**Background**

Builders' merchants and brickworks move bricks in packs without pallets. Their drivers need a forklift attachment that squeezes a pack, lifts it, turns it and sets it down: a hydraulic brick clamp with side shift and rotator. We expect to sell 40 a year.

**Goals**

- Carry 2,000 kg.
- Take packs 650 to 1,100 mm wide, up to 1,000 mm long and 650 mm high, loose or strapped.
- Squeeze only the bottom course, which is at least 65 mm high.
- Hold at least twice the pack's weight by friction, and keep the grip if a hose bursts.
- Close from fully open to fully closed in 5 s.
- Turn to any heading without winding back, a quarter turn in 2 s.
- Shift at least 100 mm to either side.
- If the driver lowers 50 mm too far, the mast's weight must not come onto the jaws.

**Constraints**

- Truck carriage: ISO 2328 class 3, 508 mm over the lips, 476 mm between the shoulders, with a centre notch.
- Oil: three double-acting circuits of 160 bar and 40 l/min, on 1/2 inch ISO 7241-A couplings. There is no electric supply.
- The load centre lies at most 1,250 mm ahead of the carriage face.
- Own mass at most 1,300 kg.
- Height at most 2,450 mm with the jaws on the floor.
- Braking at 0.3 g in either direction with the rated pack.
- 150 packs a day, 220 days a year, for ten years, outdoors in brick dust and rain.
- Off the truck it must park without its frame swinging right round.
- Works cost about €14,000. There is no budget for tooling that 40 a year can't repay.

**Design reasoning**

**Squeezing one course**

The pack weighs 19.6 kN. Twice that by friction, over two pads at an assumed 0.6 on brick, asks for 33 kN a pad.

Weight-operated tongs would need no cylinders. But a 700 mm arm that moves its pad 225 mm, from the narrowest pack to the widest, leans by about 18°, and the pad would meet a single course on its edge. I choose parallel jaws, each hung from two slides that pass those of the other jaw. The opening runs from 550 to 1,230 mm.

The pads press at height 30 and the slides run at 845, so each grip tries to tip the jaw. One cylinder a jaw pulls at height 800. With bore 80 and rod 40 the annulus is 3,770 mm², which gives 56.5 kN at 150 bar. The slide pads stand 542 mm apart. With greased slides (friction 0.15) the pad force F follows from F = 56.5 − 0.3 × (815F − 45 × 56.5)/542, so F = 40 kN. Dry slides at 0.3 leave 31 kN. A 63 mm bore gives 28 kN of pull and about 20 kN at the pad, too little. A 100 mm bore closes at 50 mm/s on half the truck's flow and needs almost 7 s for its 340 mm. Bore 80 closes at 85 mm/s, in 4 s.

Each jaw has four legs that carry 10 kN apiece. The bending moment grows from nothing at the pad to 6.9 kNm under the top plate, so the legs are I-sections that taper from 120 mm deep to 50. Their stress there is 6.9 kNm / 71.8 cm³ = 96 MPa. Square tubes under the top plate pass the moment from four legs to two slides.

The slide and its 30 mm web see about 15 kNm at the inner pads. At the notched section that is 15 / 110 cm³ = 136 MPa. The two slides won't share equally, so I count on 180 MPa. The web steps down flush with the top plate's tongue there, and the butt is welded through and ground, which keeps a weld toe off the edge in tension.

The pad is a polyurethane profile driven into a steel dovetail, and its face ends about 55 mm above the floor. Its holder and end caps stand back by at least 10 mm and end at 60. Above them, up to the pack's top, the apron is nearest, 19 mm behind the pad's face.

**Turning clear of the truck**

Wide open, the corner of a jaw's rail sweeps √(600² + 690²) = 914 mm about the column. The posts' front faces stand at 925. Adding 150 mm posts and 25 mm mounting bars puts the column 1,100 mm ahead of the carriage.

A single boom over the rotator is the obvious frame. The rotator's ears reach 2,115 mm and must be free to float up by 75, so nothing may lie over them below 2,190 mm. A shift sleeve of 135 and a boom of 180 above that make 2,505, over the limit. Two arms, 770 mm apart inside, let the tower stand between them. They lie outboard of the posts, so the braces lean outward.

The pack and everything that hangs on the arms weigh about 2,761 kg, or 27.1 kN. At full side shift one arm takes 64% of it: 17.4 kN × 0.925 m = 16.1 kNm, on 209 cm³ = 77 MPa, before the brace helps.

For rotation I compare a slewing ring, with gear motor and separate oil swivel, against a bought vane rotator. The ring needs machined faces on both sides and three purchases, and the cost aim settles it. The rotator is rated 45 kN and 1,000 Nm and contains its swivel. It hangs 25.9 kN. Pack and gripper have about 530 kg·m²; at 76°/s that is 466 J, which its relief valves at 175 bar absorb in about 24°.

A rotator shouldn't carry bending, so a Ø115 column runs through two bushes in a collar below it. At 0.3 g the column sees about 7 kNm at its lower ports, roughly 115 MPa with the boss holes counted as empty.

The rotator's hanger stands on two pedestals and can rise 75 mm between guide flats. When the jaws land, the column slides up and the mast's weight stays off them. Polyurethane buffers end the travel.

**The load hangs ahead of its bar**

The carriage slides on one Ø90 bar, 150 mm behind the column. Forks reach back to a 60 mm square rail, 250 mm behind the bar, and stop the pitching. At rest the rail takes 27.1 × 150/250 = 16 kN and the bar 43 kN. The bar bends with 21.7 kN × 0.28 m = 6.1 kNm, or 85 MPa, and its bronze bushes see 3 MPa.

Braking in reverse adds to the pitching: about 8.7 kNm more, so 51 kN at the rail. Plates 15 mm thick spread the rail's end moment from corner to corner of each arm's wall. The bar is 42CrMo4, ground and hard chromed. A through-rod cylinder, bore 60, gives 33 kN both ways and 125 mm each side.

**Forty a year**

The cost aim rules out castings and forgings. Nearly everything is S355: sawn hollow section and bar, laser-cut plate, welded and painted. Bar blocks, sleeve and collar are bored after welding, because weld shrinkage would spoil their fits. Cylinders, rotator, valves and fittings are bought.

**Oil to a head that never stops turning**

Six hoses climb from couplings between the posts, round the near post, to six 12 × 1.5 steel pipes on the arm. Four hoses then loop to the rotator and two to the shift cylinder. The grip lines pass the swivel, run down inside the column and go on by hose to a valve block on the head, with relief and check cartridges. A 50:50 divider keeps the jaws in step. Each grip cylinder has its own check valve. Orifices set shift and rotation speed.

Assembly follows the load path. The forks go over the rail and the bar is pushed through and clamped. Rotator and hanger drop into the tower, the column comes up from below and is pinned, and the finished gripper bolts on with twelve M16. Undoing those bolts and two hoses frees the gripper for service. Grease nipples sit over the slide pads with the jaws 900 mm open.

**Against the brief**

- Payload 2,000 kg: met by calculation at rest, with 25.9 of the rotator's 45 kN and at most 180 MPa, in the slides, against a yield of 345; a load test follows. The truck's capacity plate may allow less.
- Pack size: met, with 550 to 1,230 opening, 1,190 long pads and 720 clear height. Loose packs wider than about 800: missed. I estimate that a loose course arches safely only up to there, so wider packs must be strapped. For the same weight an arch's thrust grows with its span, so loose ones need 40 × 1,100/800 = 55 kN a pad. Cylinders, jaws, slides and their guide tubes must be worked out anew for that; they get heavier, and a stroke cut to 300 mm, for openings from 600 to 1,200, must keep closing within 5 s.
- Bottom course only: met with pads to 55 mm. Spring and play use up to an estimated 12 of the apron's 19 mm, so pads are renewed before 5 mm of wear. At 55 kN the same jaws could use up 12 × 55/40 = 16.5, so the new ones must be stiffer.
- Twice the weight: at the assumed friction of 0.6, 2.4 with greased slides, met; 1.9 with dry ones, missed. Greasing is a condition of use, and the grip on wet brick is to be tested. The stronger grip lifts the dry figure to 1.9 × 55/40 = 2.6.
- Burst hose: to be tested; the cylinders' check valves are there to hold the grip.
- Closing: met, 4 s; with the stronger grip and its 300 mm stroke 300/(85 × 40/55) = 4.9 s, which is too close to call and must be timed. Any heading: met, the rotator is endless. Quarter turn: turn orifices of 1 mm would give 53°/s and 1.7 s at steady speed, but starting and stopping the rated pack adds about 0.5 s, so 2.2 s, too slow. Those of 1.2 mm give 53 × 1.2² = 76°/s, so 90/76 + 0.5 × 76/53 = 1.9 s. That margin is smaller than the doubt about starting and stopping, so it isn't shown: it must be timed, and again with the heavier jaws. Beyond 2 s the rotator needs more torque, as wider orifices gain less than 0.1 s. The pack runs on about 24° after the lever is let go.
- Side shift: met, 125 mm for 100. Over-lowering: met, 75 mm for 50.
- Carriage, oil and couplings: met. The hooks stand 509 mm apart for the 508 over the lips, their 15 mm noses fit the (508 − 476)/2 = 16 mm shoulders, and a lug enters the notch. Six 1/2 inch ISO 7241-A couplings serve the three circuits, and the cylinders are made for 210 bar.
- Load centre: met, 1,100 mm of the 1,250 allowed. The price is only 11 mm between open jaws and posts, and the forks' play on the rail takes about 3.5 of them (0.6 × 1,455/250), so drivers should draw the jaws in before turning. Whether the rest covers the weld tolerances must be worked out; if not, the arms must grow, for which the load centre leaves 150 mm.
- Mass: the groups add up to 388 + 93 + 31 + 287 + 350 = 1,149 kg. That meets the limit, but the stronger grip and the larger rail plates may together add no more than 1,300 − 1,149 = 151 kg; to be weighed.
- Height: met, 2,115 mm to the top of the rotator's ears, under the 2,450.
- Braking at 0.3 g: missed. The rail plates' seams are the weak spot, at an estimated 285 MPa, too much for ten years of braking. If one tears, the pack swings at the truck: plates and seams must grow, to a size worked out for those ten years, and then be tested.
- Life: 330,000 grips asked, about 500,000 estimated at the slide webs' butts with 40 kN a pad. At 55 kN the same butts would last only 500,000 × (40/55)³ = 190,000, so the new slides must be sized for the 330,000 too; to be tested.
- Brick dust and rain: open. Wipers guard the bushes on bar and column, but the column is only painted where it runs and needs plating there. The guide tubes are open underneath, so wear of the slide pads in wet dust must be tried out.
- Parking: two plug-in stays between the jaws, one in each post, stop the frame after an estimated 6° either way with the jaws 600 mm open; to be tested. One alone would let it swing 50° the other way, and a swinging frame can crush someone. Both must be drawn out before work.
- Cost: not costed. Stock sections, laser plate and bought hydraulics serve it, but pieces and hours must be priced against the €14,000 before release, with any die for the pad's profile.

The valve block's cavities must still be checked against the cartridges we buy.

Not yet drawn into the model that follows:
- Needed before release: the stronger grip, the larger rail plates with their seams, the column's plating.

design.py (build123d, millimetres) builds the pieces and their assembly, and ends with product, the parts list, where each made piece names the folder of its shop programs. Its other words: bodies: what moves as one, the first standing still; joins: how the copies of a body hold; joints: a tree, each at 0 in the pose drawn; after: joints that move first; holds_by: the pair that keeps a setting, or hand, or load; loose: taken away before the rest moves; flexible: thin and springy; stops: copies that meet at the end of a range; cables: drawn only; order: each copy with the way it comes from, and how far; show: about six seconds of the product at work; stands: false if it is held, hung or bolted down; mounted: what a wall, door or bench holds; part_of: the larger machine; carries: the load of its use; yearly: how many are made in a year; spec: the ratings, loads, sizes and flows of such a product; drives: what moves each axis; tools: tool points with their payload. Part 1 of 3:

FILE: design.py
"""Hydraulic brick clamp for a class 3 forklift carriage: side shift, floating column, endless rotator and two parallel jaws.

The origin is on the floor under the column; +x points to the truck. Plates lie flat about their middle plane, tubes stand on z = 0.
"""
from collections import namedtuple
from math import atan, cos, degrees, radians, sin, tan

from build123d import *


Hollow = namedtuple("Hollow", "w h wall r")
Round = namedtuple("Round", "d wall")
Flat = namedtuple("Flat", "w h t")
Thread = namedtuple("Thread", "d pitch core clear")
Bearing = namedtuple("Bearing", "shaft seat outer length bush")
X, Y, Z = Vector(1, 0, 0), Vector(0, 1, 0), Vector(0, 0, 1)
SIDES = (-1, 1)
STAND = (Align.CENTER, Align.CENTER, Align.MIN)
HANG = (Align.CENTER, Align.CENTER, Align.MAX)

# ---------------------------------------------------------------- Standards
M5, M6, M8, M10 = Thread(5, 0.8, 4.2, 5.5), Thread(6, 1, 5, 6.6), Thread(8, 1.25, 6.8, 9), Thread(10, 1.5, 8.5, 11)
M12, M16, M24 = Thread(12, 1.75, 10.2, 13.5), Thread(16, 2, 14, 17.5), Thread(24, 3, 21, 26)
NIPPLE = Thread(8, 1, 7, 9)  # DIN 71412
PORT = Thread(18, 1.5, 16.5, 19)  # ISO 9974-1, for 12L fittings
PLUG, plug_len, plug_collar_d = Thread(16, 1.5, 14.5, 17), 12, 21  # DIN 908
CAVITY = Thread(20, 1.5, 18.5, 21)  # ISO 7789, size 20
ORIFICE = Thread(10, 1, 9, 11)
GAUGE_PORT = Thread(13.16, 1.337, 11.8, 14)  # G1/4
HEX_HEAD = {6: (10, 4), 8: (13, 5.3), 10: (16, 6.4), 12: (18, 7.5), 16: (24, 10)}  # ISO 4017: across flats, height
KEY = {6: 5, 8: 6, 10: 8, 12: 10, 16: 14}  # ISO 4762
SUNK_KEY = {5: 3, 6: 4, 8: 5}  # ISO 10642
SUNK_HEAD = 2.24  # ISO 10642: head over thread diameter
WASHER = {10: (10.5, 20, 2), 16: (17, 30, 3)}  # ISO 7089: bore, outside, thickness
THICK_WASHER, thin_nut_h = (13, 35, 5), 8  # DIN 6340 M12; ISO 4035 M16
CIRCLIP = {30: 28.6, 35: 33}  # DIN 471: groove diameter
clip_t, clip_groove, clip_rim = 1.5, 1.6, 4.5
drill_point, tap_runout = 118, 3  # degrees; pitches drilled beyond a thread
lead_in, weld_gap, plate_r = 1, 0.3, 5

# ---------------------------------------------------------------- Frame
POST = Hollow(150, 150, 8, 16)
BEAM = Hollow(150, 200, 8, 16)
ARM = Hollow(120, 180, 8, 16)
BRACE = Hollow(100, 80, 6, 12)
TIE = Hollow(80, 80, 4, 8)
post_front, post_y, post_foot, cap_t, cap_inset = 925, 250, 110, 8, 5
post_x, face_x = post_front + POST.w / 2, 1100
arm_low, arm_y, arm_tip, arm_plate_t = 1450, 445, 230, 15
arm_top, arm_in, arm_out = arm_low + ARM.h, arm_y - ARM.w / 2, arm_y + ARM.w / 2
post_len = arm_low - post_foot - cap_t
brace_z, brace_lean, brace_slope = 1100, 29, 40
brace_len = (arm_low - brace_z) / cos(radians(brace_lean)) / sin(radians(brace_slope))
POST_GUSSET, post_gusset_x = Flat(170, 170, 12), 951
tie_x, tie_top = 510, 1622
bar_x, bar_z, bar_d, bar_len, bar_chamfer, run_play = 150, arm_low + ARM.h / 2, 90, 860, 3, 0.06
bar_chrome = 0.02  # the bar is ground under size by its chrome
BAR_BLOCK = Flat(145, ARM.h, 40)
block_back = arm_tip - arm_plate_t - bar_x
block_y = arm_in + BAR_BLOCK.t / 2
slit_z, slit_w, pinch_x, pinch_depth = 25, 3, -62, 102
THRUST_BLOCK, thrust_top, eye_depth = Flat(100, 50, 112), 1710, 42
thrust_in = arm_in + BAR_BLOCK.t
eye_od, eye_id, eye_collar, eye_shank = 90, 50, 50, 36  # DIN 580 M24
rail_x, rail_lift, rail_side = 400, 6, 60  # torque rail
rail_z = bar_z + rail_lift
RAIL_PLATE = Flat(80, 150, 15)  # welded all round, it spans the arm's wall from corner to corner and takes the rail's end moment off it
RATING_PLATE, rating_at = Flat(70, 35, 1), (985, 1128)

# ISO 2328 class 3: 508 over the lips, 476 between the shoulders, lip 21.5 with a 20 degree flank, notch 19
lip_top, lip_span, lip_room, lip_flank, hook_nose, hook_play = 700, 508, 22, 20, 15, 1
hook_w, hook_depth, upper_hook_h, lower_hook_h, hook_bolt_pitch = 100, 50, 45, 70, 50
hook_tenon = 15  # the upper hooks are let into their bar, with fillets all round in the window and on three sides behind it
lower_lip = lip_top - lip_span - hook_play
CENTRING_LUG = Flat(18, 20, 50)
mount_t = face_x - post_front - POST.w
UPPER_BAR, upper_bar_top, bar_ear_h = Flat(850, 135, mount_t), 770, 70
LOWER_BAR, lower_bar_z = Flat(620, 130, mount_t), 183
BAR_GUSSET, bar_gusset_z = Flat(60, 80, 10), 730
COUPLING_SHELF, coupling_shelf_top, coupling_pitch = Flat(80, 2 * post_y - POST.h, 12), 730, 48

# Parking stays: two angles between the jaws that keep the parked frame from swinging more than about 6 degrees round the column.
# Two pins behind each one's web plug into a post, and both stays are drawn out before work
STAY, STAY_PLATE, stay_z, stay_len = Flat(50, 100, 6), Flat(62, 112, 6), 315, 735
stay_pin_d, stay_pin_pitch, stay_pin_weld, stay_pin_reach, stay_play = 25, 50, 70, POST.w + 5, 0.5
stay_out = 2000  # carried forward, clear of the jaws
stay_offset = STAY.w / 2 - STAY.t - stay_pin_d / 2
STAY_PIN_Z = [stay_z + s * stay_pin_pitch / 2 for s in SIDES]

# ---------------------------------------------------------------- Carriage and tower
SLEEVE = Bearing(bar_d, 100, 135, 290, 80)
COLLAR = Bearing(115, 120, 150, 192, 50)  # wrapped bushes to ISO 3547, whose PTFE lining lets the column float when one end of the jaws lands first
seat_relief = 1  # a side, that the housings and the column keep on their fits until they are welded
bush_ease, wrapped_ease = 0.2, 0.1  # a bronze bush's bore closes by its press; a wrapped one is drawn as pressed in
bush_press, bush_flange, grease_groove_w, grease_groove_depth = 0.08, 6, 5, 1.5
wiper_cap_t, wiper_cap_rim = 16, 22.5
wiper_t, wiper_rim, cap_gap, cap_screws, cap_thread, cap_screw_rim = 7, 5, 1, 4, 16, 12
collar_web_y, collar_web_t, collar_web_h, collar_web_horn = 45, 20, 180, 15  # two upright webs lead the column's pitching moment into the sleeve
wing_t, wing_front, wing_y, wing_relief, wing_hole = 20, -58, 180, 8, 38
wing_top, wing_root = bar_z + wing_t / 2, collar_web_y + collar_web_t / 2
WING_GUSSET, wing_gusset_turn = Flat(90, 60, 10), 17
UPRIGHT, tower_y, tower_slot = Flat(25, 50, 555), 145, 50
PEDESTAL, pedestal_top, pedestal_cap_t, pedestal_cap_d, pedestal_hole = Round(tower_slot, 5), 1950, 15, 48, 22
fork_y, fork_t, fork_nose, fork_low, fork_high, fork_tail, throat_gap = 95, 25, 100, 90, 98, 285, 6
saddle_top, saddle_half, foot_bolt_z, foot_bolt_pitch, foot_t, foot_low = 1648, 45, 1630, 50, 15, 1612
PAD_SEAT, RAIL_PAD, rail_play, rail_screw_pitch = Flat(60, 76, 10), Flat(60, 76, 14), 0.6, 56
fork_jaw = rail_side / 2 + rail_play + RAIL_PAD.t + PAD_SEAT.t
shift_x, shift_z, shift_travel, shift_od, shift_len, shift_rod_d, shift_port_y, shift_boss = 165, 1688, 125, 75, 430, 30, 165, 52
shift_bore, shift_piston, seal_play = 60, 100, 0.1
rod_far, rod_thread, rod_screw_len = 395, 36, 45  # a lock-nutted screw in the rod's far end takes up the width between the thrust blocks, 6 either way
BARREL_SHIM = Flat(80, 30, 1)  # its thickness is chosen at fitting

# Hanger and rotator
float_travel = 75
hanger_z, hanger_pin_d, pin_play, pin_head, pin_head_t, pin_end, pin_float = 2073, 35, 0.25, 10, 8, 7, 0.5
hanger_t, hanger_boss_r, hanger_leg_w, hanger_shoulder, hanger_belly, hanger_thread = 30, 38, 46, -3, -48, 32
SHOE, shoe_z, shoe_screws = Flat(46, 70, 8.8), 1991, [(-12, 12), (12, 12)]  # their play is more than the column can lean, so the rotator isn't bent
FLOAT_SLEEVE, BUFFER, buffer_h = Round(18, 2.5), Round(35, 8.75), 20  # the buffer is stretched onto its sleeve
float_sleeve_len = pedestal_cap_t + float_travel + buffer_h
SPACER, spacer_len = Round(50, 7), 20
ear_gap, ear_t, ear_r, ear_pocket = 71, 30, 42, 36
rotator_d, cam_ring_d, rotator_neck_d, tie_circle, tie_bolts, tie_bolt_d = 228, 172, 140, 200, 10, 12
rotator_low, lower_flange, cam_ring, upper_flange, rotator_top = 1822, 1848, 1896, 1950, 1977
PORT_BLOCK, port_block_x, rotator_port_z = Flat(34, 120, 34), 80, 1994
shaft_d, shaft_low, shaft_port_z, shaft_port_r, rotor_d = 90, 1712, 1804, 42, 140

# ---------------------------------------------------------------- Column and head
COLUMN, column_top = Round(COLLAR.shaft, 17.5), 1787
neck_d, neck_low, socket_depth = COLUMN.d - 1, 1657, 80  # the neck's welds pass the bushes freely; the socket is bored H8
pin_d, column_pin_z, column_pin_turn = 30, 1748, 45  # the pin goes in beside the tower
PIN_WAY = (-Y).rotate(Axis.Z, column_pin_turn)
inlet_z, outlet_z = 1683, 1328
elbow_d, elbow_back, elbow_axis, elbow_end, elbow_leg, elbow_play = 32, 14, 26, 54.5, 6, 0.25
elbow_bevel_d, spot_d, spot_depth = 46, 25, 1  # the weld lies in the column's bevel; the port is spot-faced and tapped after it
elbow_face = elbow_end - spot_depth
FOOT, foot_top, foot_bolt_span, foot_bolt_row = Flat(320, 320, 20), 1030, 264, 4
foot_bottom = foot_top - FOOT.t
FOOT_RIB = Flat(90, 20, 15)
GUIDE, guide_len, guide_z, guide_slot = Hollow(110, 60, 8, 16), 1010, 845, 38
guide_top, housing_x, mid_t, side_t = guide_z + GUIDE.h / 2, 300, 20, 10
inner_x, outer_x = (housing_x + s * (GUIDE.w + mid_t) / 2 for s in SIDES)
housing_half = GUIDE.w + mid_t / 2
CROSS, cross_y = Hollow(80, 80, 8, 16), 225
cross_top, cross_in, cross_out = guide_top + CROSS.h, cross_y - CROSS.w / 2, cross_y + CROSS.w / 2
SPINE, spine_len = Hollow(100, 200, 8, 16), 980
spine_z = cross_top - SPINE.h / 2
SPINE_NOSE, spine_nose_z = Flat(35, 70, 20), 765
cross_len = housing_x + housing_half - SPINE.w / 2
side_low, side_top, gusset_top, gusset_tip = 840, 963, 950, 460
strap_w, strap_t, strap_y, strap_leg = 35, 6, 485, 52
SEAT, seat_window, box_t = Flat(FOOT.w, 2 * cross_in, 20), 220, 12
box_h = foot_bottom - SEAT.t - guide_top
nipple_y, nipple_x = 295, 29  # with the jaws 900 open, each pad lies under a nipple of its own
stop_bolt_x, stop_bolt_y, stop_access_d = 12, 160, 24

# Grip cylinders, bore 80, rod 40, stroke 340
ram_x, ram_z, base_pin_y, rod_pin_y = -110, 800, -365, 335
ram_bore, ram_od, ram_rod, ram_piston, ram_base, ram_floor, ram_len = 80, 95, 40, 60, 45, 75, 575
ram_eye_d, base_eye_w, rod_eye_w, rod_flat_len, eye_play = 62, 40, 30, 180, 1
RAM_BLOCK, ram_port_y, ram_port_z = Flat(58, 40, 28), 50, 56
lug_t, lug_r, jaw_lug_heel, jaw_lug_toe = 15, 33, 72, 40
anchor_heel, anchor_toe = 110, 140  # the toe, which pulls at the spine's wall, ends where the cap stiffens it
jaw_close, jaw_open = 25, 315  # opening 550 to 1230

# ---------------------------------------------------------------- Jaws (the near one; the far one is the same, turned)
grip_len, opening, pad_t, pad_edge = 1200, 600, 28, 2
CORE = Hollow(30, 60, 4, 6)
HOLDER, holder_lean = Flat(15, CORE.h, 2.5), 10  # its lips lean in to a dovetail
GRIP_CAP = Flat(48, CORE.h, 5)
core_len = grip_len - 2 * GRIP_CAP.t
JAW_RAIL = Hollow(50, 50, 6, 9)
SKIRT = Flat(10, 50, grip_len)
core_y = opening / 2 + pad_t + CORE.w / 2
grip_bolt_x, grip_bolt_y, grip_access_d = 480, 343, 18
RAIL_SLEEVE, rail_sleeve_hole = Round(16, 2.5), 16.25
leg_in, leg_w, leg_t, leg_web_t, leg_top_depth, leg_high = 325, 60, 10, 8, 120, 720
leg_foot_depth, leg_low = JAW_RAIL.w, CORE.h + JAW_RAIL.h  # the flanges stand over the rail's walls
inner_leg_x, outer_leg_x, leg_splay = 245, 550, 14
leg_h = leg_high - leg_low
leg_taper = atan((leg_top_depth - leg_foot_depth) / leg_h)
back_len = leg_h / cos(leg_taper)
TOP_PLATE, top_lip = Flat(866, 135, 15), 12
APRON = Flat(856, 100, 6)  # it stays off the pack's top courses when the jaw springs and the pad is worn
jaw_top, top_in = leg_high + TOP_PLATE.t, leg_in - top_lip
JAW_BEAM = Hollow(80, 80, 5, 10)
jaw_beam_y, jaw_beam_z, jaw_beam_x = leg_in + leg_t + JAW_BEAM.w / 2, leg_high - JAW_BEAM.h / 2, inner_leg_x + leg_web_t / 2
tongue_tip, tongue_root_w = 120, 130
SLIDE_X = (-inner_x, outer_x)
SLIDE, slide_nose, slide_neck = Flat(86, 942, 20), -445, 74
slide_tail = slide_nose + SLIDE.h
web_t, web_lift, web_taper, web_tail_h = 30, 6, 165, 30
web_belly, web_ramp, web_blend, root_gap = -60, 20, 300, 2
web_h = guide_z - SLIDE.t / 2 - jaw_top
END_GUSSET, end_gusset_top = Flat(120, 72, 10), web_t
DOUBLER, doubler_top = Flat(180, 58, 8), 70
END_PLATE, end_screw_pitch = Flat(88, 38, 8), 50
SLIDE_PAD, slide_pad_y, pad_chamfer, pad_screw_x = Flat(27, 120, 42.8), (-120, 422), 7.5, nipple_x  # the chamfers clear a tube's inner radius up to 12
bead_chamfer = 5  # room for fillets of 8 between slide and web
PAD_GROOVE, pad_groove_r, grease_way_d, grease_way_y = Flat(4, 80, 1.5), 20, 5, 30  # grease runs through pad and slide to the lower face
slide_play, notch_play, pad_fit = 0.8, 0.4, 0.2  # a side, an end, over the plate; the pads are milled to suit each lot of tube and plate
pad_out = GUIDE.w / 2 - GUIDE.wall - slide_play
DRIVE_BEAM, drive_beam_y = Flat(60, 30, inner_x + ram_x - web_t / 2 - DOUBLER.t - base_eye_w / 2 - eye_play - lug_t), -400

# ---------------------------------------------------------------- Hydraulics
PIPE, pipe_bend_r, line_pitch = Round(12, 1.5), 30, 30  # ISO 8434-1, 12L
hose_d, short_hose_d, oil_way = 18, 14, 9  # compact hoses that bend to three diameters
fitting_af, stud_len, port_depth, seal_d, seal_t, nut_h, ferrule_d, ferrule_len, hose_end_len = 22, 12, 14, 23, 3, 12, 21, 30, 52
pipe_socket, union_len, stud_coupling_len, banjo_d, banjo_h, banjo_reach, banjo_droop, banjo_rise = 14, 36, 28, 26, 22, 46, 12, 25
coupling_d, coupling_h, coupling_nose, COUPLING = 30, 85, 55, Thread(22, 1.5, 20.5, 23)  # ISO 7241-A, 1/2 inch
coupling_tip_d, coupling_thread, coupling_nut_h = 20.5, 23, 10
clamp_w, clamp_h, clamp_gap, cover_t = 30, 15, 1, 3  # DIN 3015
arm_clamp_x, arm_base_t, base_t, strip_x, strip_z = 615, 30, 8, 955, 1495
strip_face = arm_out + cap_t + base_t
BRACKET, bracket_y = Flat(277, 15, 25), -130  # it reaches out over the forks
pipe_z = arm_top + arm_base_t + clamp_h
pipe_tail, riser_x, riser_y, riser_angle, dip_y = (665, 720), 280, -12, 55, (-335, -240)
riser_len = 90  # past its bend a riser runs straight for twice the height of its union nut, so that the cutting ring bites on round pipe
pipe_joint_x = 495  # the upper three pipes are coupled here
bundle_x, bundle_z, bundle_pitch = 894, 1240, 20
VALVE_SHELF, valve_shelf_x, shelf_screw_x = Flat(235, 2 * cross_out, 8), 292.5, (250, 390)
shelf_top = cross_top + VALVE_SHELF.t
head_pipe_z = shelf_top + clamp_h
VALVE_BLOCK, valve_at = Flat(60, 90, 185), (275, 40)
close_x, open_x, relief_z, open_z, check_z = -12, 14, 158, 122, 85
close_gallery_y, open_gallery_y = 2, 23
# Cartridge cavities: an O-ring recess, the thread, a ring for the side port, then lands (diameter, depth) bored H8 behind 30 degree lead-ins
recess_d, recess_depth, cavity_thread, cavity_ring, cavity_lead = 21.8, 2.4, 15, 26, 30
RELIEF_LANDS, CHECK_LANDS = [(17, 51)], [(17, 51), (15.5, 62)]
land_seal_at, land_seal_w = 3, 4  # each land's seal ends before the next cross hole
valve_screws = [(-15, -28), (-15, 28)]
DIVIDER, divider_at, divider_inlet_z, divider_screws = Flat(50, 70, 75), (360, -90), 55, [(-16, -20), (-16, 20)]
gauge_d, gauge_t, gauge_z = 63, 30, 60
head_clamp_x, spine_clamp_x, head_pipe_y, head_pipe_end, loop_x, link_y = 200, -15, cross_y, 300, 465, -200
hop_x = 228  # the far closing pipe comes down here, past the opening pipe
wrap_t = 1.5
orifice_len, shift_orifice, turn_orifice = 6, 1.6, 1.2  # screwed in under the floors of their ports

PAYLOAD_KG = 2000  # the clamp's own rating; the truck's capacity plate may allow less at this reach
SUPPLY_BAR, GRIP_BAR, TURN_RELIEF_BAR, PAD_NEWTONS = 160, 150, 175, 40000


# ================================================================ Sketches and features that pieces share
def hollow(size):
    """Section of a rectangular tube."""
    with BuildSketch() as section:
        RectangleRounded(size.w, size.h, size.r)
        RectangleRounded(size.w - 2 * size.wall, size.h - 2 * size.wall, size.r - size.wall, mode=Mode.SUBTRACT)
    return section.sketch


def ring(outer, inner):
    with BuildSketch() as section:
        Circle(outer / 2)
        Circle(inner / 2, mode=Mode.SUBTRACT)
    return section.sketch


def round_tube(size):
    return ring(size.d, size.d - 2 * size.wall)


def outline(*corners):
    with BuildSketch() as shape:
        Polygon(*corners, align=None)
    return shape.sketch


def symmetric(*corners):
    """An outline from its right half."""
    return outline(*corners, *[(-x, y) for x, y in reversed(corners)])


def triangle(size, toe=6):
    """A gusset with blunt toes."""
    return outline((0, 0), (size.w, 0), (size.w, toe), (toe, size.h), (0, size.h))


def rounded(size, radius=plate_r):
    with BuildSketch() as shape:
        RectangleRounded(size.w, size.h, radius)
    return shape.sketch


def tube_cap(size):
    return rounded(Flat(size.w - 2 * cap_inset, size.h - 2 * cap_inset, cap_t), size.r - cap_inset)


def lug(radius, height, heel, toe):
    """An eye about the origin with tangent flanks, on a base at -height that runs from -heel to toe."""
    with BuildSketch() as shape:
        with BuildLine():
            touch = []
            for foot, way in ((Vector(toe, -height), 1), (Vector(-heel, -height), -1)):
                flank = (foot.length**2 - radius**2) ** 0.5
                touch.append(foot.normalized().rotate(Axis.Z, way * degrees(atan(flank / radius))) * radius)
            Polyline(touch[1], (-heel, -height), (toe, -height), touch[0])
            ThreePointArc(touch[0], (0, radius), touch[1])
        make_face()
    return shape.sketch


def hexagon(across, z=0):
    with BuildSketch(Plane.XY.offset(z)) as shape:
        RegularPolygon(across / 2, 6, major_radius=False)
    return shape.sketch


def half_section(*corners):
    """Corners (radius, z), to be revolved about z."""
    return Plane.XZ * outline(*corners)


def point_of(d):
    return d / 2 / tan(radians(drill_point / 2))


def blind_hole(d, depth):
    """What a drill takes away, from z = 0 down."""
    with BuildPart() as hole:
        revolve(half_section((0, 0), (d / 2, 0), (d / 2, -depth), (0, -depth - point_of(d))), Axis.Z)
    return hole.part


def tapped_hole(thread, depth, drilled=None):
    with BuildPart() as hole:
        add(blind_hole(thread.core, drilled or depth + tap_runout * thread.pitch))
        Cylinder(thread.d / 2, depth, align=HANG)
    return hole.part


def at(x, y, z, up=Z, along=None):
    """A place whose own z points along up, and whose own x points along along."""
    return Plane((x, y, z), x_dir=along or (Y if abs(up.X) > 0.9 else X), z_dir=up).location


def pipe(corners):
    """A steel pipe bent through the corners, with its first end at the origin."""
    with BuildPart() as part:
        with BuildLine() as path:
            FilletPolyline(*[Vector(corner) - Vector(corners[0]) for corner in corners], radius=pipe_bend_r)
        sweep(Plane((0, 0, 0), z_dir=Vector(corners[1]) - Vector(corners[0])) * round_tube(PIPE), path.wire())
    return part.part


# ================================================================ Frame
def make_post():
    with BuildPart() as part:
        extrude(hollow(POST), post_len)
        with Locations(*[at(0, 0, z - post_foot - cap_t, X) for z in STAY_PIN_Z]):
            Hole((stay_pin_d + stay_play) / 2)
    return part.part


def make_post_cap():
    with BuildPart() as part:
        extrude(tube_cap(POST), cap_t / 2, both=True)
        Hole(cap_t / 2)  # drain
    return part.part


def make_cross_beam():
    with BuildPart() as part:
        extrude(hollow(BEAM), arm_out, both=True)
    return part.part


def make_beam_cap():
    with BuildPart() as part:
        extrude(tube_cap(BEAM), cap_t / 2, both=True)
    return part.part


def make_arm():
    with BuildPart() as part:
        extrude(hollow(ARM), post_front - arm_tip)
    return part.part


def make_arm_plate():
    with BuildPart() as part:
        extrude(rounded(ARM), arm_plate_t / 2, both=True)
    return part.part


def brace_plane(side):
    """The brace rises from the post's front to the arm's underside, leaning outward."""
    rise = Vector(0, side * sin(radians(brace_lean)), cos(radians(brace_lean)))
    slope = radians(brace_slope)
    return Plane((post_front, side * post_y, brace_z), x_dir=X * sin(slope) + rise * cos(slope), z_dir=rise * sin(slope) - X * cos(slope))


def brace_cuts(side):
    """Normals of the post end and of the arm end, in the brace's own axes."""
    plane = brace_plane(side)
    return [Vector(normal.dot(plane.x_dir), normal.dot(plane.y_dir), normal.dot(plane.z_dir)) for normal in (-X, Z)]


def make_near_brace():
    post_end, arm_end = brace_cuts(-1)
    with BuildPart() as part:
        extrude(Pos(0, 0, -BRACE.w) * hollow(BRACE), brace_len + 3 * BRACE.w)
        split(bisect_by=Plane((0, 0, 0), z_dir=post_end), keep=Keep.TOP)
        split(bisect_by=Plane((0, 0, brace_len), z_dir=arm_end), keep=Keep.BOTTOM)
    return part.part


def make_far_brace():
    with BuildPart() as part:
        add(make_near_brace())
        mirror(about=Plane.XZ, mode=Mode.REPLACE)
    return part.part


def make_post_gusset():
    with BuildPart() as part:
        extrude(triangle(POST_GUSSET), POST_GUSSET.t / 2, both=True)
    return part.part


def make_cross_tie():
    with BuildPart() as part:
        extrude(hollow(TIE), arm_in, both=True)
    return part.part


def make_torque_rail():
    with BuildPart() as part:
        Box(rail_side, rail_side, 2 * (arm_in - RAIL_PLATE.t))
    return part.part


def make_rail_plate():
    with BuildPart() as part:
        extrude(rounded(RAIL_PLATE), RAIL_PLATE.t / 2, both=True)
    return part.part


def make_bar_block():
    """A slit clamp for the guide bar, about the bar's axis. Both blocks are bored in line on the welded frame."""
    front, top = block_back - BAR_BLOCK.w, BAR_BLOCK.h / 2
    with BuildPart() as part:
        with Locations((block_back - BAR_BLOCK.w / 2, 0)):
            Box(*BAR_BLOCK)
        Hole(bar_d / 2)
        chamfer(part.edges().filter_by(GeomType.CIRCLE).sort_by(Axis.Z)[-1], lead_in)
        with Locations((front / 2, slit_z)):
            Box(-front, slit_w, BAR_BLOCK.t, mode=Mode.SUBTRACT)
        with Locations(at(pinch_x, top, 0, Y)):
            add(tapped_hole(M16, pinch_depth), mode=Mode.SUBTRACT)
            Hole(M16.clear / 2, top - slit_z)
    return part.part


def make_thrust_block():
    with BuildPart() as part:
        Box(*THRUST_BLOCK, align=HANG)
        add(tapped_hole(M24, eye_depth), mode=Mode.SUBTRACT)
    return part.part


def make_upper_bar():
    body, ear = post_y + POST.h / 2, UPPER_BAR.w / 2
    with BuildPart() as part:
        extrude(symmetric((body, -UPPER_BAR.h), (body, -bar_ear_h), (ear, -bar_ear_h), (ear, 0)), mount_t / 2, both=True)
        fillet(part.edges().filter_by(Axis.Z), plate_r)
        with Locations(*[(s * post_y, lip_top + (upper_hook_h - weld_gap) / 2 - upper_bar_top) for s in SIDES]):
            Box(hook_w + 2 * weld_gap, upper_hook_h + weld_gap, mount_t, mode=Mode.SUBTRACT)
    return part.part


hook_bolt_z = lower_lip - lower_hook_h / 2
HOOK_BOLT_Y = [s * post_y + k * hook_bolt_pitch / 2 for s in SIDES for k in SIDES]


def make_lower_bar():
    with BuildPart() as part:
        extrude(rounded(LOWER_BAR), mount_t / 2, both=True)
        with Locations(*[(y, hook_bolt_z - lower_bar_z) for y in HOOK_BOLT_Y]):
            Hole(M16.d / 2)
    return part.part


def hook_profile(height, tenon=0):
    """ISO 2328 class 3: the origin is where the carriage's face meets the top of its lip."""
    nose = lip_room + hook_nose * tan(radians(lip_flank))
    return outline((-tenon, 0), (lip_room, 0), (nose, -hook_nose), (hook_depth, -hook_nose), (hook_depth, height), (-tenon, height))


def make_upper_hook():
    with BuildPart() as part:
        extrude(hook_profile(upper_hook_h, hook_tenon), hook_w / 2, both=True)
    return part.part


def make_lower_hook():
    with BuildPart() as part:
        extrude(hook_profile(lower_hook_h), hook_w / 2, both=True)
        with Locations(*[at(hook_depth, lower_hook_h / 2, s * hook_bolt_pitch / 2, X) for s in SIDES]):
            Hole(M16.clear / 2)
    return part.part


def make_centring_lug():
    with BuildPart() as part:
        Box(*CENTRING_LUG, align=STAND)
    return part.part


def make_bar_gusset():
    with BuildPart() as part:
        extrude(triangle(BAR_GUSSET), BAR_GUSSET.t / 2, both=True)
    return part.part


def row(count, pitch):
    """Places at an even pitch about zero."""
    return [(k - (count - 1) / 2) * pitch for k in range(count)]


def make_coupling_shelf():
    with BuildPart() as part:
        Box(*COUPLING_SHELF)
        with GridLocations(0, coupling_pitch, 1, 6):
            Hole(COUPLING.d / 2)
    return part.part


CLAMP_SCREWS = {2: [0], 3: row(2, line_pitch), 6: row(3, 2 * line_pitch)}
bracket_x = riser_x - line_pitch / 2
cross_clamp_x = [riser_x + k * line_pitch for k in (1, 4)]
BRACKET_HOLES = [x + dx - bracket_x for x in cross_clamp_x for dx in CLAMP_SCREWS[3]]


def make_pipe_bracket():
    """The origin is the tip of its top edge; its heel stands on the cross tie."""
    heel, toe = tie_top + clamp_h - pipe_z, BRACKET.w - TIE.w + 2 * TIE.r
    with BuildPart() as part:
        extrude(outline((0, 0), (0, -BRACKET.h), (toe - BRACKET.h, -BRACKET.h), (toe, heel), (BRACKET.w, heel), (BRACKET.w, 0)), BRACKET.t / 2, both=True)
        with Locations(*[at(x, 0, 0, Y) for x in BRACKET_HOLES]):
            Hole(M6.d / 2)
    return part.part


def clamp_plate(lines, thickness, hole_d):
    with BuildPart() as part:
        Box(lines * line_pitch - clamp_gap, clamp_w, thickness)
        with Locations(*[(x, 0) for x in CLAMP_SCREWS[lines]]):
            Hole(hole_d / 2)
    return part.part


def make_arm_clamp_base():
    with BuildPart() as part:
        Box(3 * line_pitch - clamp_gap, clamp_w, arm_base_t)
        with Locations(*[(x, 0, arm_base_t / 2) for x in CLAMP_SCREWS[3]]):
            add(tapped_hole(M6, 2 * M6.d), mode=Mode.SUBTRACT)
    return part.part


def make_strip_base():
    return clamp_plate(6, base_t, M6.d)


def make_spine_clamp_base():
    return clamp_plate(2, base_t, M6.d)


def make_rating_plate():
    with BuildPart() as part:
        extrude(rounded(RATING_PLATE), RATING_PLATE.t / 2, both=True)
    return part.part


def make_stay():
    """A rolled angle, about its corner."""
    with BuildPart() as part:
        extrude(outline((0, 0), (STAY.w, 0), (STAY.w, STAY.t), (STAY.t, STAY.t), (STAY.t, STAY.h), (0, STAY.h)), stay_len)
    return part.part


def make_stay_plate():
    with BuildPart() as part:
        extrude(rounded(STAY_PLATE), STAY_PLATE.t / 2, both=True)
        with Locations(*[(-stay_offset, z - stay_z) for z in STAY_PIN_Z]):
            Hole((stay_pin_d + weld_gap) / 2)
    return part.part


def make_stay_pin():
    with BuildPart() as part:
        Cylinder(stay_pin_d / 2, stay_pin_weld + stay_pin_reach, align=HANG)
        chamfer(part.edges().filter_by(GeomType.CIRCLE).sort_by(Axis.Z)[-1], bar_chamfer)
    return part.part


# ================================================================ Carriage and tower
def screw_circle(size):
    return size.shaft / 2 + cap_screw_rim


def bearing_tube(size, seat_depth):
    """A housing for two bushes, tapped for the wiper caps and for a grease nipple between the bushes."""
    with BuildPart() as part:
        extrude(ring(size.outer, size.seat - 2 * seat_relief), size.length / 2, both=True)
        with Locations(*[at(0, 0, s * size.length / 2, Z * s) for s in SIDES]):
            CounterSinkHole(size.seat / 2, size.seat / 2 + lead_in, seat_depth, 90)
            with PolarLocations(screw_circle(size), cap_screws, 45):
                add(tapped_hole(M5, cap_thread), mode=Mode.SUBTRACT)
        with Locations(at(size.outer / 2, 0, 0, X)):
            Hole(NIPPLE.d / 2, size.outer / 2)
    return part.part


def flanged_bush(size):
    bore, seat, groove = (size.shaft + bush_ease) / 2, (size.seat + bush_press) / 2, -size.bush / 2
    with BuildPart() as part:
        revolve(half_section((bore, -size.bush), (seat - lead_in, -size.bush), (seat, lead_in - size.bush), (seat, 0), (size.outer / 2 - lead_in, 0),
                             (size.outer / 2 - lead_in, bush_flange), (bore + lead_in, bush_flange), (bore, bush_flange - lead_in)), Axis.Z)
        with Locations((0, 0, groove)):
            Cylinder(bore + grease_groove_depth, grease_groove_w, mode=Mode.SUBTRACT)
        with PolarLocations(screw_circle(size), cap_screws, 45):
            Hole(M5.clear / 2)
    return part.part


def wiper_cap(size):
    with BuildPart() as part:
        extrude(ring(size.shaft + 2 * wiper_cap_rim, size.shaft + 2 * cap_gap), wiper_cap_t)
        with Locations((0, 0, wiper_cap_t)):
            CounterSinkHole(size.shaft / 2 + wiper_rim, size.shaft / 2 + wiper_rim + lead_in, wiper_t, 90)
            with PolarLocations(screw_circle(size), cap_screws, 45):
                CounterSinkHole(M5.clear / 2, SUNK_HEAD * M5.d / 2, counter_sink_angle=90)
    return part.part


def make_sleeve():
    """Both seats are one bore, and the bushes stop on their flanges."""
    return bearing_tube(SLEEVE, SLEEVE.length)


def make_collar():
    """Its bushes stop on shoulders."""
    return bearing_tube(COLLAR, COLLAR.bush)


def make_sleeve_bush():
    return flanged_bush(SLEEVE)


def make_sleeve_cap():
    return wiper_cap(SLEEVE)


def make_collar_cap():
    return wiper_cap(COLLAR)


def make_guide_bar():
    with BuildPart() as part:
        Cylinder((bar_d - run_play) / 2 - bar_chrome, bar_len)
        chamfer(part.edges().filter_by(GeomType.CIRCLE), bar_chamfer)
    return part.part


def make_collar_web():
    """About the sleeve. Its square front edge and the round collar leave a groove for the weld."""
    front = ((COLLAR.outer / 2) ** 2 - (collar_web_y - collar_web_t / 2) ** 2) ** 0.5 - bar_x
    horn = SLEEVE.outer / 2 + collar_web_horn
    with BuildPart() as part:
        with BuildSketch():
            Polygon((front, -collar_web_h / 2), (0, -horn), (0, horn), (front, collar_web_h / 2), align=None)
            Circle(SLEEVE.outer / 2, mode=Mode.SUBTRACT)
        extrude(amount=collar_web_t / 2, both=True)
    return part.part


def make_wing():
    """Half of the tower's base, between collar and sleeve. The hole admits the float bolt."""
    back, step = bar_x - SLEEVE.outer / 2, SLEEVE.length / 2 - 2 * wing_relief
    with BuildPart() as part:
        with BuildSketch():
            Polygon((wing_front, wing_root), (back, wing_root), (back, step), (back - wing_relief, step + wing_relief), (back - wing_relief, wing_y), (wing_front, wing_y), align=None)
            Circle(COLLAR.outer / 2, mode=Mode.SUBTRACT)
        extrude(amount=wing_t / 2, both=True)
        with Locations((0, tower_y)):
            Hole(wing_hole / 2)
    return part.part


def make_wing_gusset():
    with BuildPart() as part:
        extrude(triangle(WING_GUSSET), WING_GUSSET.t / 2, both=True)
    return part.part


def make_upright():
    with BuildPart() as part:
        Box(*UPRIGHT, align=STAND)
    return part.part


def make_pedestal():
    with BuildPart() as part:
        extrude(round_tube(PEDESTAL), pedestal_top - pedestal_cap_t - wing_top)
    return part.part


def make_pedestal_cap():
    with BuildPart() as part:
        extrude(ring(pedestal_cap_d, pedestal_hole), pedestal_cap_t / 2, both=True)
    return part.part


FOOT_BOLT_X = [shift_x + s * foot_bolt_pitch / 2 for s in SIDES]


def make_fork():
    """About the sleeve: a rib under the wing, a saddle for the shift cylinder, and two prongs round the torque rail."""
    saddle, top = shift_x - bar_x, saddle_top - bar_z
    throat, lower, upper = rail_x - bar_x - rail_side / 2 - throat_gap, rail_lift - fork_jaw, rail_lift + fork_jaw
    with BuildPart() as part:
        with BuildSketch() as shape:
            Polygon((-fork_nose, -wing_t / 2), (-fork_nose, -wing_t), (-saddle_half, -fork_low), (fork_tail, -fork_low), (fork_tail, lower), (throat, lower),
                    (throat, upper), (fork_tail, upper), (fork_tail, fork_high), (saddle + saddle_half + top - fork_high, fork_high), (saddle + saddle_half, top),
                    (saddle - saddle_half, top), (saddle - saddle_half, -wing_t / 2), align=None)
            fillet(shape.vertices().filter_by_position(Axis.X, throat, throat), plate_r)
            Circle(SLEEVE.outer / 2, mode=Mode.SUBTRACT)
        extrude(amount=fork_t / 2, both=True)
        with Locations(*[(x - bar_x, foot_bolt_z - bar_z) for x in FOOT_BOLT_X]):
            Hole(M12.d / 2)
    return part.part


def make_barrel_shim():
    with BuildPart() as part:
        extrude(rounded(BARREL_SHIM), BARREL_SHIM.t / 2, both=True)
        with GridLocations(foot_bolt_pitch, 0, 2, 1):
            Hole(M12.clear / 2)
    return part.part


def make_pad_seat():
    with BuildPart() as part:
        extrude(rounded(PAD_SEAT), PAD_SEAT.t / 2, both=True)
        with GridLocations(0, rail_screw_pitch, 1, 2):
            Hole(M6.clear / 2)
    return part.part


def make_rail_pad():
    with BuildPart() as part:
        Box(*RAIL_PAD)
        chamfer(part.edges().group_by(Axis.Z)[-1], lead_in)
        with GridLocations(0, rail_screw_pitch, 1, 2):
            Hole(M6.d / 2)
    return part.part


def make_hanger():
    """A bridge about the rotator's pin; its legs stand on the pedestals."""
    out, inside, foot = tower_y + hanger_leg_w / 2, tower_y - hanger_leg_w / 2, pedestal_top - hanger_z
    with BuildPart() as part:
        with BuildSketch() as shape:
            add(symmetric((inside, hanger_belly), (inside, foot), (out, foot), (out, hanger_shoulder)))
            fillet(shape.vertices().filter_by_position(Axis.Y, hanger_belly, hanger_belly), 2 * plate_r)
            add(lug(hanger_boss_r, -hanger_shoulder, inside, inside))
        extrude(amount=hanger_t / 2, both=True)
        with Locations((0, 0, hanger_t / 2)):
            CounterSinkHole(hanger_pin_d / 2, hanger_pin_d / 2 + lead_in, counter_sink_angle=90)
        with Locations(*[(s * tower_y + dy, shoe_z + dz - hanger_z) for s in SIDES for dy, dz in shoe_screws]):
            Hole(M6.d / 2)
        with Locations(*[at(s * tower_y, foot, 0, -Y) for s in SIDES]):
            add(tapped_hole(M12, hanger_thread), mode=Mode.SUBTRACT)
    return part.part


pad_sink = 1.5  # screw heads lie under the sliding faces


def make_shoe():
    with BuildPart() as part:
        Box(*SHOE, align=STAND)
        chamfer(part.edges().group_by(Axis.Z)[-1], lead_in)
        with Locations(*[(x, y, SHOE.t) for x, y in shoe_screws]):
            CounterSinkHole(M6.clear / 2, SUNK_HEAD * M6.d / 2 + pad_sink, counter_sink_angle=90)
    return part.part


def make_float_sleeve():
    with BuildPart() as part:
        extrude(round_tube(FLOAT_SLEEVE), float_sleeve_len)
    return part.part


def make_hanger_spacer():
    with BuildPart() as part:
        extrude(round_tube(SPACER), spacer_len)
    return part.part


def headed_pin(d, grip):
    """The head stands on z = 0; a DIN 471 groove follows the grip."""
    with BuildPart() as part:
        Cylinder((d + pin_head) / 2, pin_head_t, align=STAND)
        Cylinder((d - pin_play) / 2, grip + pin_float + pin_end, align=HANG)
        rims = part.edges().filter_by(GeomType.CIRCLE).sort_by(Axis.Z)
        chamfer([rims[0], rims[-1]], lead_in)
        extrude(Pos(0, 0, -grip - pin_float) * ring(d, CIRCLIP[d]), -clip_groove, mode=Mode.SUBTRACT)
    return part.part


hanger_grip, column_grip = ear_gap + 2 * ear_t, neck_d
base_grip, rod_grip = (eye + 2 * (eye_play + lug_t) for eye in (base_eye_w, rod_eye_w))


def make_hanger_pin():
    return headed_pin(hanger_pin_d, hanger_grip)


def make_column_pin():
    return headed_pin(pin_d, column_grip)


def make_base_pin():
    return headed_pin(pin_d, base_grip)


def make_rod_pin():
    return headed_pin(pin_d, rod_grip)


# ================================================================ Column and head
def make_column():
    bore, journal, neck, socket = COLUMN.d / 2 - COLUMN.wall, (COLUMN.d - run_play) / 2, neck_d / 2, shaft_d / 2
    step, top = neck_low - foot_bottom, column_top - foot_bottom
    with BuildPart() as part:
        revolve(half_section((bore, 0), (journal, 0), (journal, step - 3 * lead_in), (neck, step), (neck, top - 3 * lead_in), (neck - lead_in, top),
                             (socket + lead_in, top), (socket, top - lead_in), (socket, top - socket_depth), (bore, top - socket_depth)), Axis.Z)
        with Locations(at(0, 0, column_pin_z - foot_bottom, PIN_WAY, Z)):
            Hole(pin_d / 2)
        with Locations(*[at(0, s * COLUMN.d / 2, z - foot_bottom, Y * s) for z in (inlet_z, outlet_z) for s in SIDES]):
            CounterSinkHole(elbow_d / 2, elbow_bevel_d / 2, COLUMN.d / 2, 90)
    return part.part


def make_column_elbow():
    """A weld-in boss about its pipe. The port faces +x, the pipe leaves downward."""
    with BuildPart() as part:
        with Locations(at(elbow_back - elbow_axis, 0, 0, X)):
            Cylinder((elbow_d - elbow_play) / 2, elbow_end - elbow_back, align=STAND)
        with Locations(at(0, 0, -elbow_leg, -Z)):
            Cylinder((PIPE.d + elbow_play) / 2, elbow_d, align=STAND, mode=Mode.SUBTRACT)
            add(blind_hole(oil_way, elbow_leg), mode=Mode.SUBTRACT)
        with Locations(at(elbow_face - elbow_axis, 0, 0, X)):
            Cylinder(spot_d / 2, spot_depth, align=STAND, mode=Mode.SUBTRACT)
            add(tapped_hole(PORT, port_depth), mode=Mode.SUBTRACT)
            add(blind_hole(oil_way, elbow_face - elbow_axis), mode=Mode.SUBTRACT)
    return part.part


FOOT_BOLTS = [(x, y) for x in row(foot_bolt_row, foot_bolt_span / (foot_bolt_row - 1)) for y in row(foot_bolt_row, foot_bolt_span / (foot_bolt_row - 1))
              if max(abs(x), abs(y)) == foot_bolt_span / 2]


def make_column_foot():
    with BuildPart() as part:
        extrude(rounded(FOOT, 2 * plate_r), FOOT.t / 2, both=True)
        Hole((COLUMN.d + weld_gap) / 2)
        with Locations(*FOOT_BOLTS):
            Hole(M16.clear / 2)
    return part.part


def make_foot_rib():
    with BuildPart() as part:
        extrude(triangle(FOOT_RIB), FOOT_RIB.t / 2, both=True)
    return part.part


def make_column_pipe():
    with BuildPart() as part:
        extrude(round_tube(PIPE), inlet_z - outlet_z - 2 * elbow_leg)
    return part.part


def make_head_seat():
    with BuildPart() as part:
        extrude(rounded(SEAT), SEAT.t / 2, both=True)
        Hole(seat_window / 2)
        with Locations(*FOOT_BOLTS):
            Hole(M16.d / 2)
    return part.part


def make_box_side():
    with BuildPart() as part:
        Box(SEAT.h, box_h, box_t)
    return part.part


def make_box_end():
    """It straddles the spine."""
    with BuildPart() as part:
        with BuildSketch():
            Rectangle(SEAT.w - 2 * box_t, box_h, align=(Align.CENTER, Align.MIN))
            with Locations((0, spine_z - guide_top)):
                RectangleRounded(SPINE.w + weld_gap, SPINE.h, SPINE.r, mode=Mode.SUBTRACT)
        extrude(amount=box_t / 2, both=True)
    return part.part


def make_spine():
    with BuildPart() as part:
        extrude(hollow(SPINE), spine_len / 2, both=True)
    return part.part


def make_spine_cap():
    with BuildPart() as part:
        extrude(tube_cap(SPINE), cap_t / 2, both=True)
    return part.part


def make_spine_nose():
    with BuildPart() as part:
        extrude(triangle(SPINE_NOSE), SPINE_NOSE.t / 2, both=True)
    return part.part


def make_front_cross_tube():
    with BuildPart() as part:
        extrude(hollow(CROSS), cross_len)
    return part.part


def make_rear_cross_tube():
    with BuildPart() as part:
        extrude(hollow(CROSS), cross_len)
        with Locations(*[at(0, CROSS.h / 2, x - SPINE.w / 2, Y) for x in shelf_screw_x]):
            Hole(M8.d / 2, CROSS.h / 2)
    return part.part


GUIDE_NIPPLES = [(k * nipple_x, GUIDE.h / 2, s * nipple_y) for s in SIDES for k in SIDES]


def make_guide_tube():
    """Slotted underneath for the slide's web; +z is the end where the slide's tail lies."""
    with BuildPart() as part:
        extrude(hollow(GUIDE), guide_len / 2, both=True)
        with Locations((0, -GUIDE.h / 2)):
            Box(guide_slot, GUIDE.h, guide_len, mode=Mode.SUBTRACT)
        with Locations(*[at(*spot, Y) for spot in GUIDE_NIPPLES]):
            Hole(NIPPLE.d / 2, GUIDE.h / 2)
        with Locations(at(-stop_bolt_x, GUIDE.h / 2, stop_bolt_y, Y)):
            Hole(M8.d / 2, GUIDE.h / 2)
    return part.part


def make_side_plate():
    with BuildPart() as part:
        extrude(symmetric((gusset_tip, side_low - guide_top), (gusset_tip, 0), (cross_out, side_top - guide_top)), side_t / 2, both=True)
        fillet(part.edges().filter_by(Axis.Z).group_by(Axis.Y)[-1], CROSS.w / 2)
    return part.part


GUSSET_HORN = [(gusset_tip, side_low - guide_top), (gusset_tip, 0), (cross_out, gusset_top - guide_top)]


def make_inner_plate():
    with BuildPart() as part:
        extrude(symmetric(*GUSSET_HORN, (cross_out, 0)), side_t / 2, both=True)
    return part.part


def make_mid_gusset():
    with BuildPart() as part:
        extrude(outline(*GUSSET_HORN, (cross_out, side_low - guide_top)), mid_t / 2, both=True)
    return part.part


def make_mouth_strap():
    """It binds the mouths of two guide tubes; the origin is on their top."""
    with BuildPart() as part:
        with BuildSketch(Plane.XZ):
            with Locations((0, -GUIDE.h)):
                RectangleRounded(2 * (housing_half + strap_t), 2 * (GUIDE.h + strap_t), GUIDE.r + strap_t)
                RectangleRounded(2 * housing_half, 2 * GUIDE.h, GUIDE.r, mode=Mode.SUBTRACT)
            with Locations((0, -strap_leg)):
                Rectangle(4 * housing_half, 2 * GUIDE.h, align=(Align.CENTER, Align.MAX), mode=Mode.SUBTRACT)
        extrude(amount=strap_w / 2, both=True)
    return part.part


def make_anchor_lug():
    with BuildPart() as part:
        extrude(lug(lug_r, -ram_x - SPINE.w / 2, anchor_heel, anchor_toe), lug_t / 2, both=True)
        with Locations((0, 0, lug_t / 2)):
            CounterSinkHole(pin_d / 2, pin_d / 2 + lead_in, counter_sink_angle=90)
    return part.part


SHELF_SCREWS = [(x, s * cross_y) for x in shelf_screw_x for s in SIDES]
VALVE_SCREWS = [(x + dx, y + dy) for (x, y), screws in ((valve_at, valve_screws), (divider_at, divider_screws)) for dx, dy in screws]
SHELF_CLAMPS = [(head_clamp_x, s * head_pipe_y) for s in SIDES]


def make_valve_shelf():
    with BuildPart() as part:
        extrude(rounded(VALVE_SHELF, 2 * plate_r), VALVE_SHELF.t / 2, both=True)
        with Locations((-valve_shelf_x, 0)):
            with Locations(*SHELF_SCREWS, *VALVE_SCREWS):
                Hole(M8.clear / 2)
            with Locations(*SHELF_CLAMPS):
                Hole(M6.d / 2)
            with Locations((outer_x + stop_bolt_x, stop_bolt_y), (inner_x - stop_bolt_x, -stop_bolt_y)):
                Hole(stop_access_d / 2)
    return part.part


# The valve block's bores: mouth, the way it faces, thread, thread depth, drilled depth
valve_near, valve_far = -VALVE_BLOCK.h / 2, VALVE_BLOCK.h / 2
port_drilled, plug_depth = port_depth + tap_runout * PORT.pitch, plug_len + 2 * PLUG.pitch
VALVE_BORES = [
    ((close_x, valve_near, relief_z), -Y, PORT, port_depth, port_drilled),  # closing line in
    ((open_x, valve_near, open_z), -Y, PORT, port_depth, port_drilled),  # opening line in
    ((close_x, valve_near, check_z), -Y, PORT, port_depth, port_drilled),  # held pressure, to the divider
    ((open_x, valve_near, clamp_h), -Y, PORT, port_depth, port_drilled),  # to the near cylinder's base
    ((open_x, valve_far, clamp_h), Y, PORT, port_depth, port_drilled),  # to the far cylinder's base
    ((close_x, close_gallery_y, VALVE_BLOCK.t), Z, PLUG, plug_depth, VALVE_BLOCK.t - check_z),  # closing gallery
    ((open_x, open_gallery_y, VALVE_BLOCK.t), Z, PLUG, plug_depth, VALVE_BLOCK.t - clamp_h - 2 * lead_in),  # opening gallery
    ((VALVE_BLOCK.w / 2, open_gallery_y, relief_z), X, NIPPLE, NIPPLE.d, VALVE_BLOCK.w / 2 - close_x),  # relief outlet
    ((VALVE_BLOCK.w / 2, open_gallery_y, check_z), X, NIPPLE, NIPPLE.d, VALVE_BLOCK.w / 2 - close_x),  # pilot of the check valve
    *[((x, y, 0), -Z, M8, 2 * M8.d, 2 * M8.d + tap_runout * M8.pitch) for x, y in valve_screws],
]
# The relief valve's nose faces the closing gallery, and its ring spills to the opening line. The check valve's ring is its pilot,
# the closing gallery enters between its two seals, and its nose holds the grip.
CAVITIES = [((close_x, valve_far, relief_z), RELIEF_LANDS), ((close_x, valve_far, check_z), CHECK_LANDS)]

VALVE_WAYS = [*[((x, valve_near, z), VALVE_BLOCK.h - lands[-1][1]) for (x, _, z), lands in CAVITIES],
              ((open_x, valve_near, open_z), open_gallery_y - valve_near), ((open_x, valve_near, clamp_h), VALVE_BLOCK.h - port_drilled)]


def cavity_steps(lands):
    """For each land: the diameter before it, the depth at which that ends, and its own diameter and depth."""
    return [(*before, *land) for before, land in zip([(CAVITY.core, cavity_ring), *lands], lands)]


def cartridge_cavity(lands):
    """What the tools take away, from z = 0 down."""
    corners = [(0, 0), (recess_d / 2, 0), (recess_d / 2, -recess_depth), (CAVITY.d / 2, -recess_depth), (CAVITY.d / 2, -cavity_thread), (CAVITY.core / 2, -cavity_thread)]
    for wide, start, d, depth in cavity_steps(lands):
        corners += [(wide / 2, -start), (d / 2, -start - (wide - d) / 2 / tan(radians(cavity_lead)))]
    with BuildPart() as hole:
        revolve(half_section(*corners, (d / 2, -depth), (0, -depth)), Axis.Z)
    return hole.part


def make_valve_block():
    with BuildPart() as part:
        Box(*VALVE_BLOCK, align=STAND)
        for mouth, way, thread, depth, drilled in VALVE_BORES:
            with Locations(at(*mouth, way)):
                add(tapped_hole(thread, depth, drilled), mode=Mode.SUBTRACT)
        for mouth, depth in VALVE_WAYS:
            with Locations(at(*mouth, -Y)):
                add(blind_hole(oil_way, depth), mode=Mode.SUBTRACT)
        for mouth, lands in CAVITIES:
            with Locations(at(*mouth, Y)):
                add(cartridge_cavity(lands), mode=Mode.SUBTRACT)
    return part.part


def arm_route(line):
    """Lines 0 to 2 lie on the arm, 3 to 5 above them; all cross to the middle side by side and turn up."""
    layer, lane = divmod(line, 3)
    x, y, z = riser_x + line * line_pitch, -arm_y + (lane - 1) * line_pitch, pipe_z + layer * 2 * clamp_h
    dip = [(x, dip_y[0], z), (x, dip_y[1], pipe_z)] if layer else []
    tip = (x, riser_y - riser_len * cos(radians(riser_angle)), pipe_z + riser_len * sin(radians(riser_angle)))
    return [(pipe_tail[layer], y, z), (x, y, z), *dip, (x, riser_y, pipe_z), tip]


def ram_port(lane):
    """A port of the grip cylinder, about its base pin: lane -1 is the base side and opens the jaw, lane 1 is the rod side and closes it."""
    return lane * line_pitch / 2, ram_port_y, ram_port_z


def lane_y(side, lane):
    return side * head_pipe_y - lane * line_pitch / 2


def head_route(side, lane, *start):
    """From the valves along a cross tube to the hose for one port. The far cylinder is the near one turned, and its ports turn with it."""
    x, y = -side * (ram_x + ram_port(lane)[0]), lane_y(side, lane)
    return [*start, (start[-1][0], y, start[-1][2]), (x, y, head_pipe_z), (x, side * head_pipe_end, head_pipe_z)]


pipe_seat, hop_z = stud_coupling_len - pipe_socket, shelf_top + divider_inlet_z
ARM_ROUTES = [arm_route(line) for line in range(6)]
pipe_joint_half = union_len / 2 - pipe_socket
UPPER_ROUTES = [[(pipe_joint_x - pipe_joint_half, *tail[1:]), *corners] for tail, *corners in ARM_ROUTES[3:]]
HEAD_ROUTES = [
    head_route(-1, -1, (valve_at[0] + open_x, valve_at[1] + valve_near - pipe_seat, head_pipe_z)),
    head_route(-1, 1, (divider_at[0] + DIVIDER.w / 2 + pipe_seat, divider_at[1], head_pipe_z), (loop_x, divider_at[1], head_pipe_z)),
    head_route(1, -1, (valve_at[0] + open_x, valve_at[1] + valve_far + pipe_seat, head_pipe_z)),
    head_route(1, 1, (divider_at[0], divider_at[1] + DIVIDER.h / 2 + pipe_seat, hop_z)),
]
HEAD_ROUTES[3].insert(2, (hop_x, lane_y(1, 1), head_pipe_z))
LINK_ROUTE = [(valve_at[0] + close_x, valve_at[1] + valve_near - pipe_seat, shelf_top + check_z), (valve_at[0] + close_x, link_y, shelf_top + check_z),
              (divider_at[0], link_y, shelf_top + divider_inlet_z), (divider_at[0], divider_at[1] - DIVIDER.h / 2 - pipe_seat, shelf_top + divider_inlet_z)]


def make_turn_left_pipe():
    return pipe(ARM_ROUTES[0])


def make_turn_right_pipe():
    return pipe(ARM_ROUTES[1])


def make_grip_close_pipe():
    return pipe(ARM_ROUTES[2])


def make_grip_open_pipe():
    return pipe(UPPER_ROUTES[0])


def make_shift_far_pipe():
    return pipe(UPPER_ROUTES[1])


def make_shift_near_pipe():
    return pipe(UPPER_ROUTES[2])


def make_tail_pipe():
    with BuildPart() as part:
        extrude(round_tube(PIPE), pipe_tail[1] - pipe_joint_x - pipe_joint_half)
    return part.part


def make_near_open_pipe():
    return pipe(HEAD_ROUTES[0])


def make_near_close_pipe():
    return pipe(HEAD_ROUTES[1])


def make_far_open_pipe():
    return pipe(HEAD_ROUTES[2])


def make_far_close_pipe():
    return pipe(HEAD_ROUTES[3])


def make_link_pipe():
    return pipe(LINK_ROUTE)


# ================================================================ Jaws
def make_top_plate():
    """A tongue runs inward under each slide's web and narrows to its thickness."""
    half, reach = TOP_PLATE.w / 2, top_in - tongue_tip
    tongues = [corner for x in reversed(SLIDE_X) for corner in ((x + tongue_root_w / 2, 0), (x + web_t / 2, reach), (x - web_t / 2, reach), (x - tongue_root_w / 2, 0))]
    with BuildPart() as part:
        extrude(outline((-half, 0), (-half, -TOP_PLATE.h), (half, -TOP_PLATE.h), (half, 0), *tongues), TOP_PLATE.t / 2, both=True)
        fillet(part.edges().filter_by(Axis.Z).group_by(Axis.Y)[0], plate_r)
    return part.part


def make_apron():
    with BuildPart() as part:
        extrude(symmetric((APRON.w / 2 + APRON.h * tan(radians(leg_splay)), -APRON.h), (APRON.w / 2, 0)), APRON.t / 2, both=True)
    return part.part


def leg_flange(length, lean):
    """One flange of a leg's I-section, with its top set off by lean."""
    with BuildPart() as part:
        extrude(outline((-leg_w / 2, 0), (leg_w / 2, 0), (leg_w / 2 - lean, length), (-leg_w / 2 - lean, length)), leg_t / 2, both=True)
    return part.part


def make_leg_face():
    return leg_flange(leg_h, 0)


def make_leg_back():
    return leg_flange(back_len, 0)


def make_splayed_face():
    return leg_flange(leg_h, leg_h * tan(radians(leg_splay)))


def make_splayed_back():
    return leg_flange(back_len, back_len * cos(leg_taper) * tan(radians(leg_splay)))


def leg_web(splay):
    rise = leg_h - leg_web_t * sin(radians(splay))
    foot = leg_foot_depth - 2 * leg_t
    length = rise / cos(radians(splay))
    with BuildPart() as part:
        extrude(outline((0, 0), (foot, 0), (foot + rise * tan(leg_taper), length), (0, length)), leg_web_t / 2, both=True)
    return part.part


def make_leg_web():
    return leg_web(0)


def make_splayed_web():
    return leg_web(leg_splay)


def make_mid_jaw_beam():
    """With the end beams, a closed section that shares the grip's moment among four legs and two slides."""
    with BuildPart() as part:
        extrude(hollow(JAW_BEAM), jaw_beam_x - leg_web_t, both=True)
    return part.part


def make_end_jaw_beam():
    splay = radians(leg_splay)
    length = outer_leg_x - leg_web_t / 2 * cos(splay) - (jaw_beam_z - leg_low) * tan(splay) - jaw_beam_x
    with BuildPart() as part:
        extrude(hollow(JAW_BEAM), length + JAW_BEAM.h)
        split(bisect_by=Plane((0, 0, length), z_dir=(0, sin(splay), cos(splay))), keep=Keep.BOTTOM)
    return part.part


def make_rail_sleeve():
    with BuildPart() as part:
        extrude(round_tube(RAIL_SLEEVE), JAW_RAIL.h)
    return part.part


rail_bolt_x, core_bolt_x = leg_in + JAW_RAIL.w / 2 - grip_bolt_y, core_y - grip_bolt_y


def make_jaw_rail():
    with BuildPart() as part:
        extrude(hollow(JAW_RAIL), grip_len / 2, both=True)
        with Locations(*[at(rail_bolt_x, 0, s * grip_bolt_x, Y) for s in SIDES]):
            Hole(rail_sleeve_hole / 2)
    return part.part


def make_skirt():
    with BuildPart() as part:
        Box(*SKIRT)
    return part.part


def make_grip_bar():
    """The bolts' heads lie inside it, and go in through its underside."""
    with BuildPart() as part:
        extrude(hollow(CORE), core_len / 2, both=True)
        with Locations(*[at(core_bolt_x, CORE.h / 2, s * grip_bolt_x, Y) for s in SIDES]):
            Hole(M10.clear / 2, CORE.h / 2)
        with Locations(*[at(core_bolt_x, -CORE.h / 2, s * grip_bolt_x, -Y) for s in SIDES]):
            Hole(grip_access_d / 2, CORE.h / 2)
    return part.part


def dovetail(back, depth, half):
    """The right half of a dovetail that stands on y = back, half wide there."""
    return (half, back), (half - depth * tan(radians(holder_lean)), back + depth)


lip_inside = HOLDER.h / 2 - HOLDER.t / cos(radians(holder_lean)) - HOLDER.t * tan(radians(holder_lean))
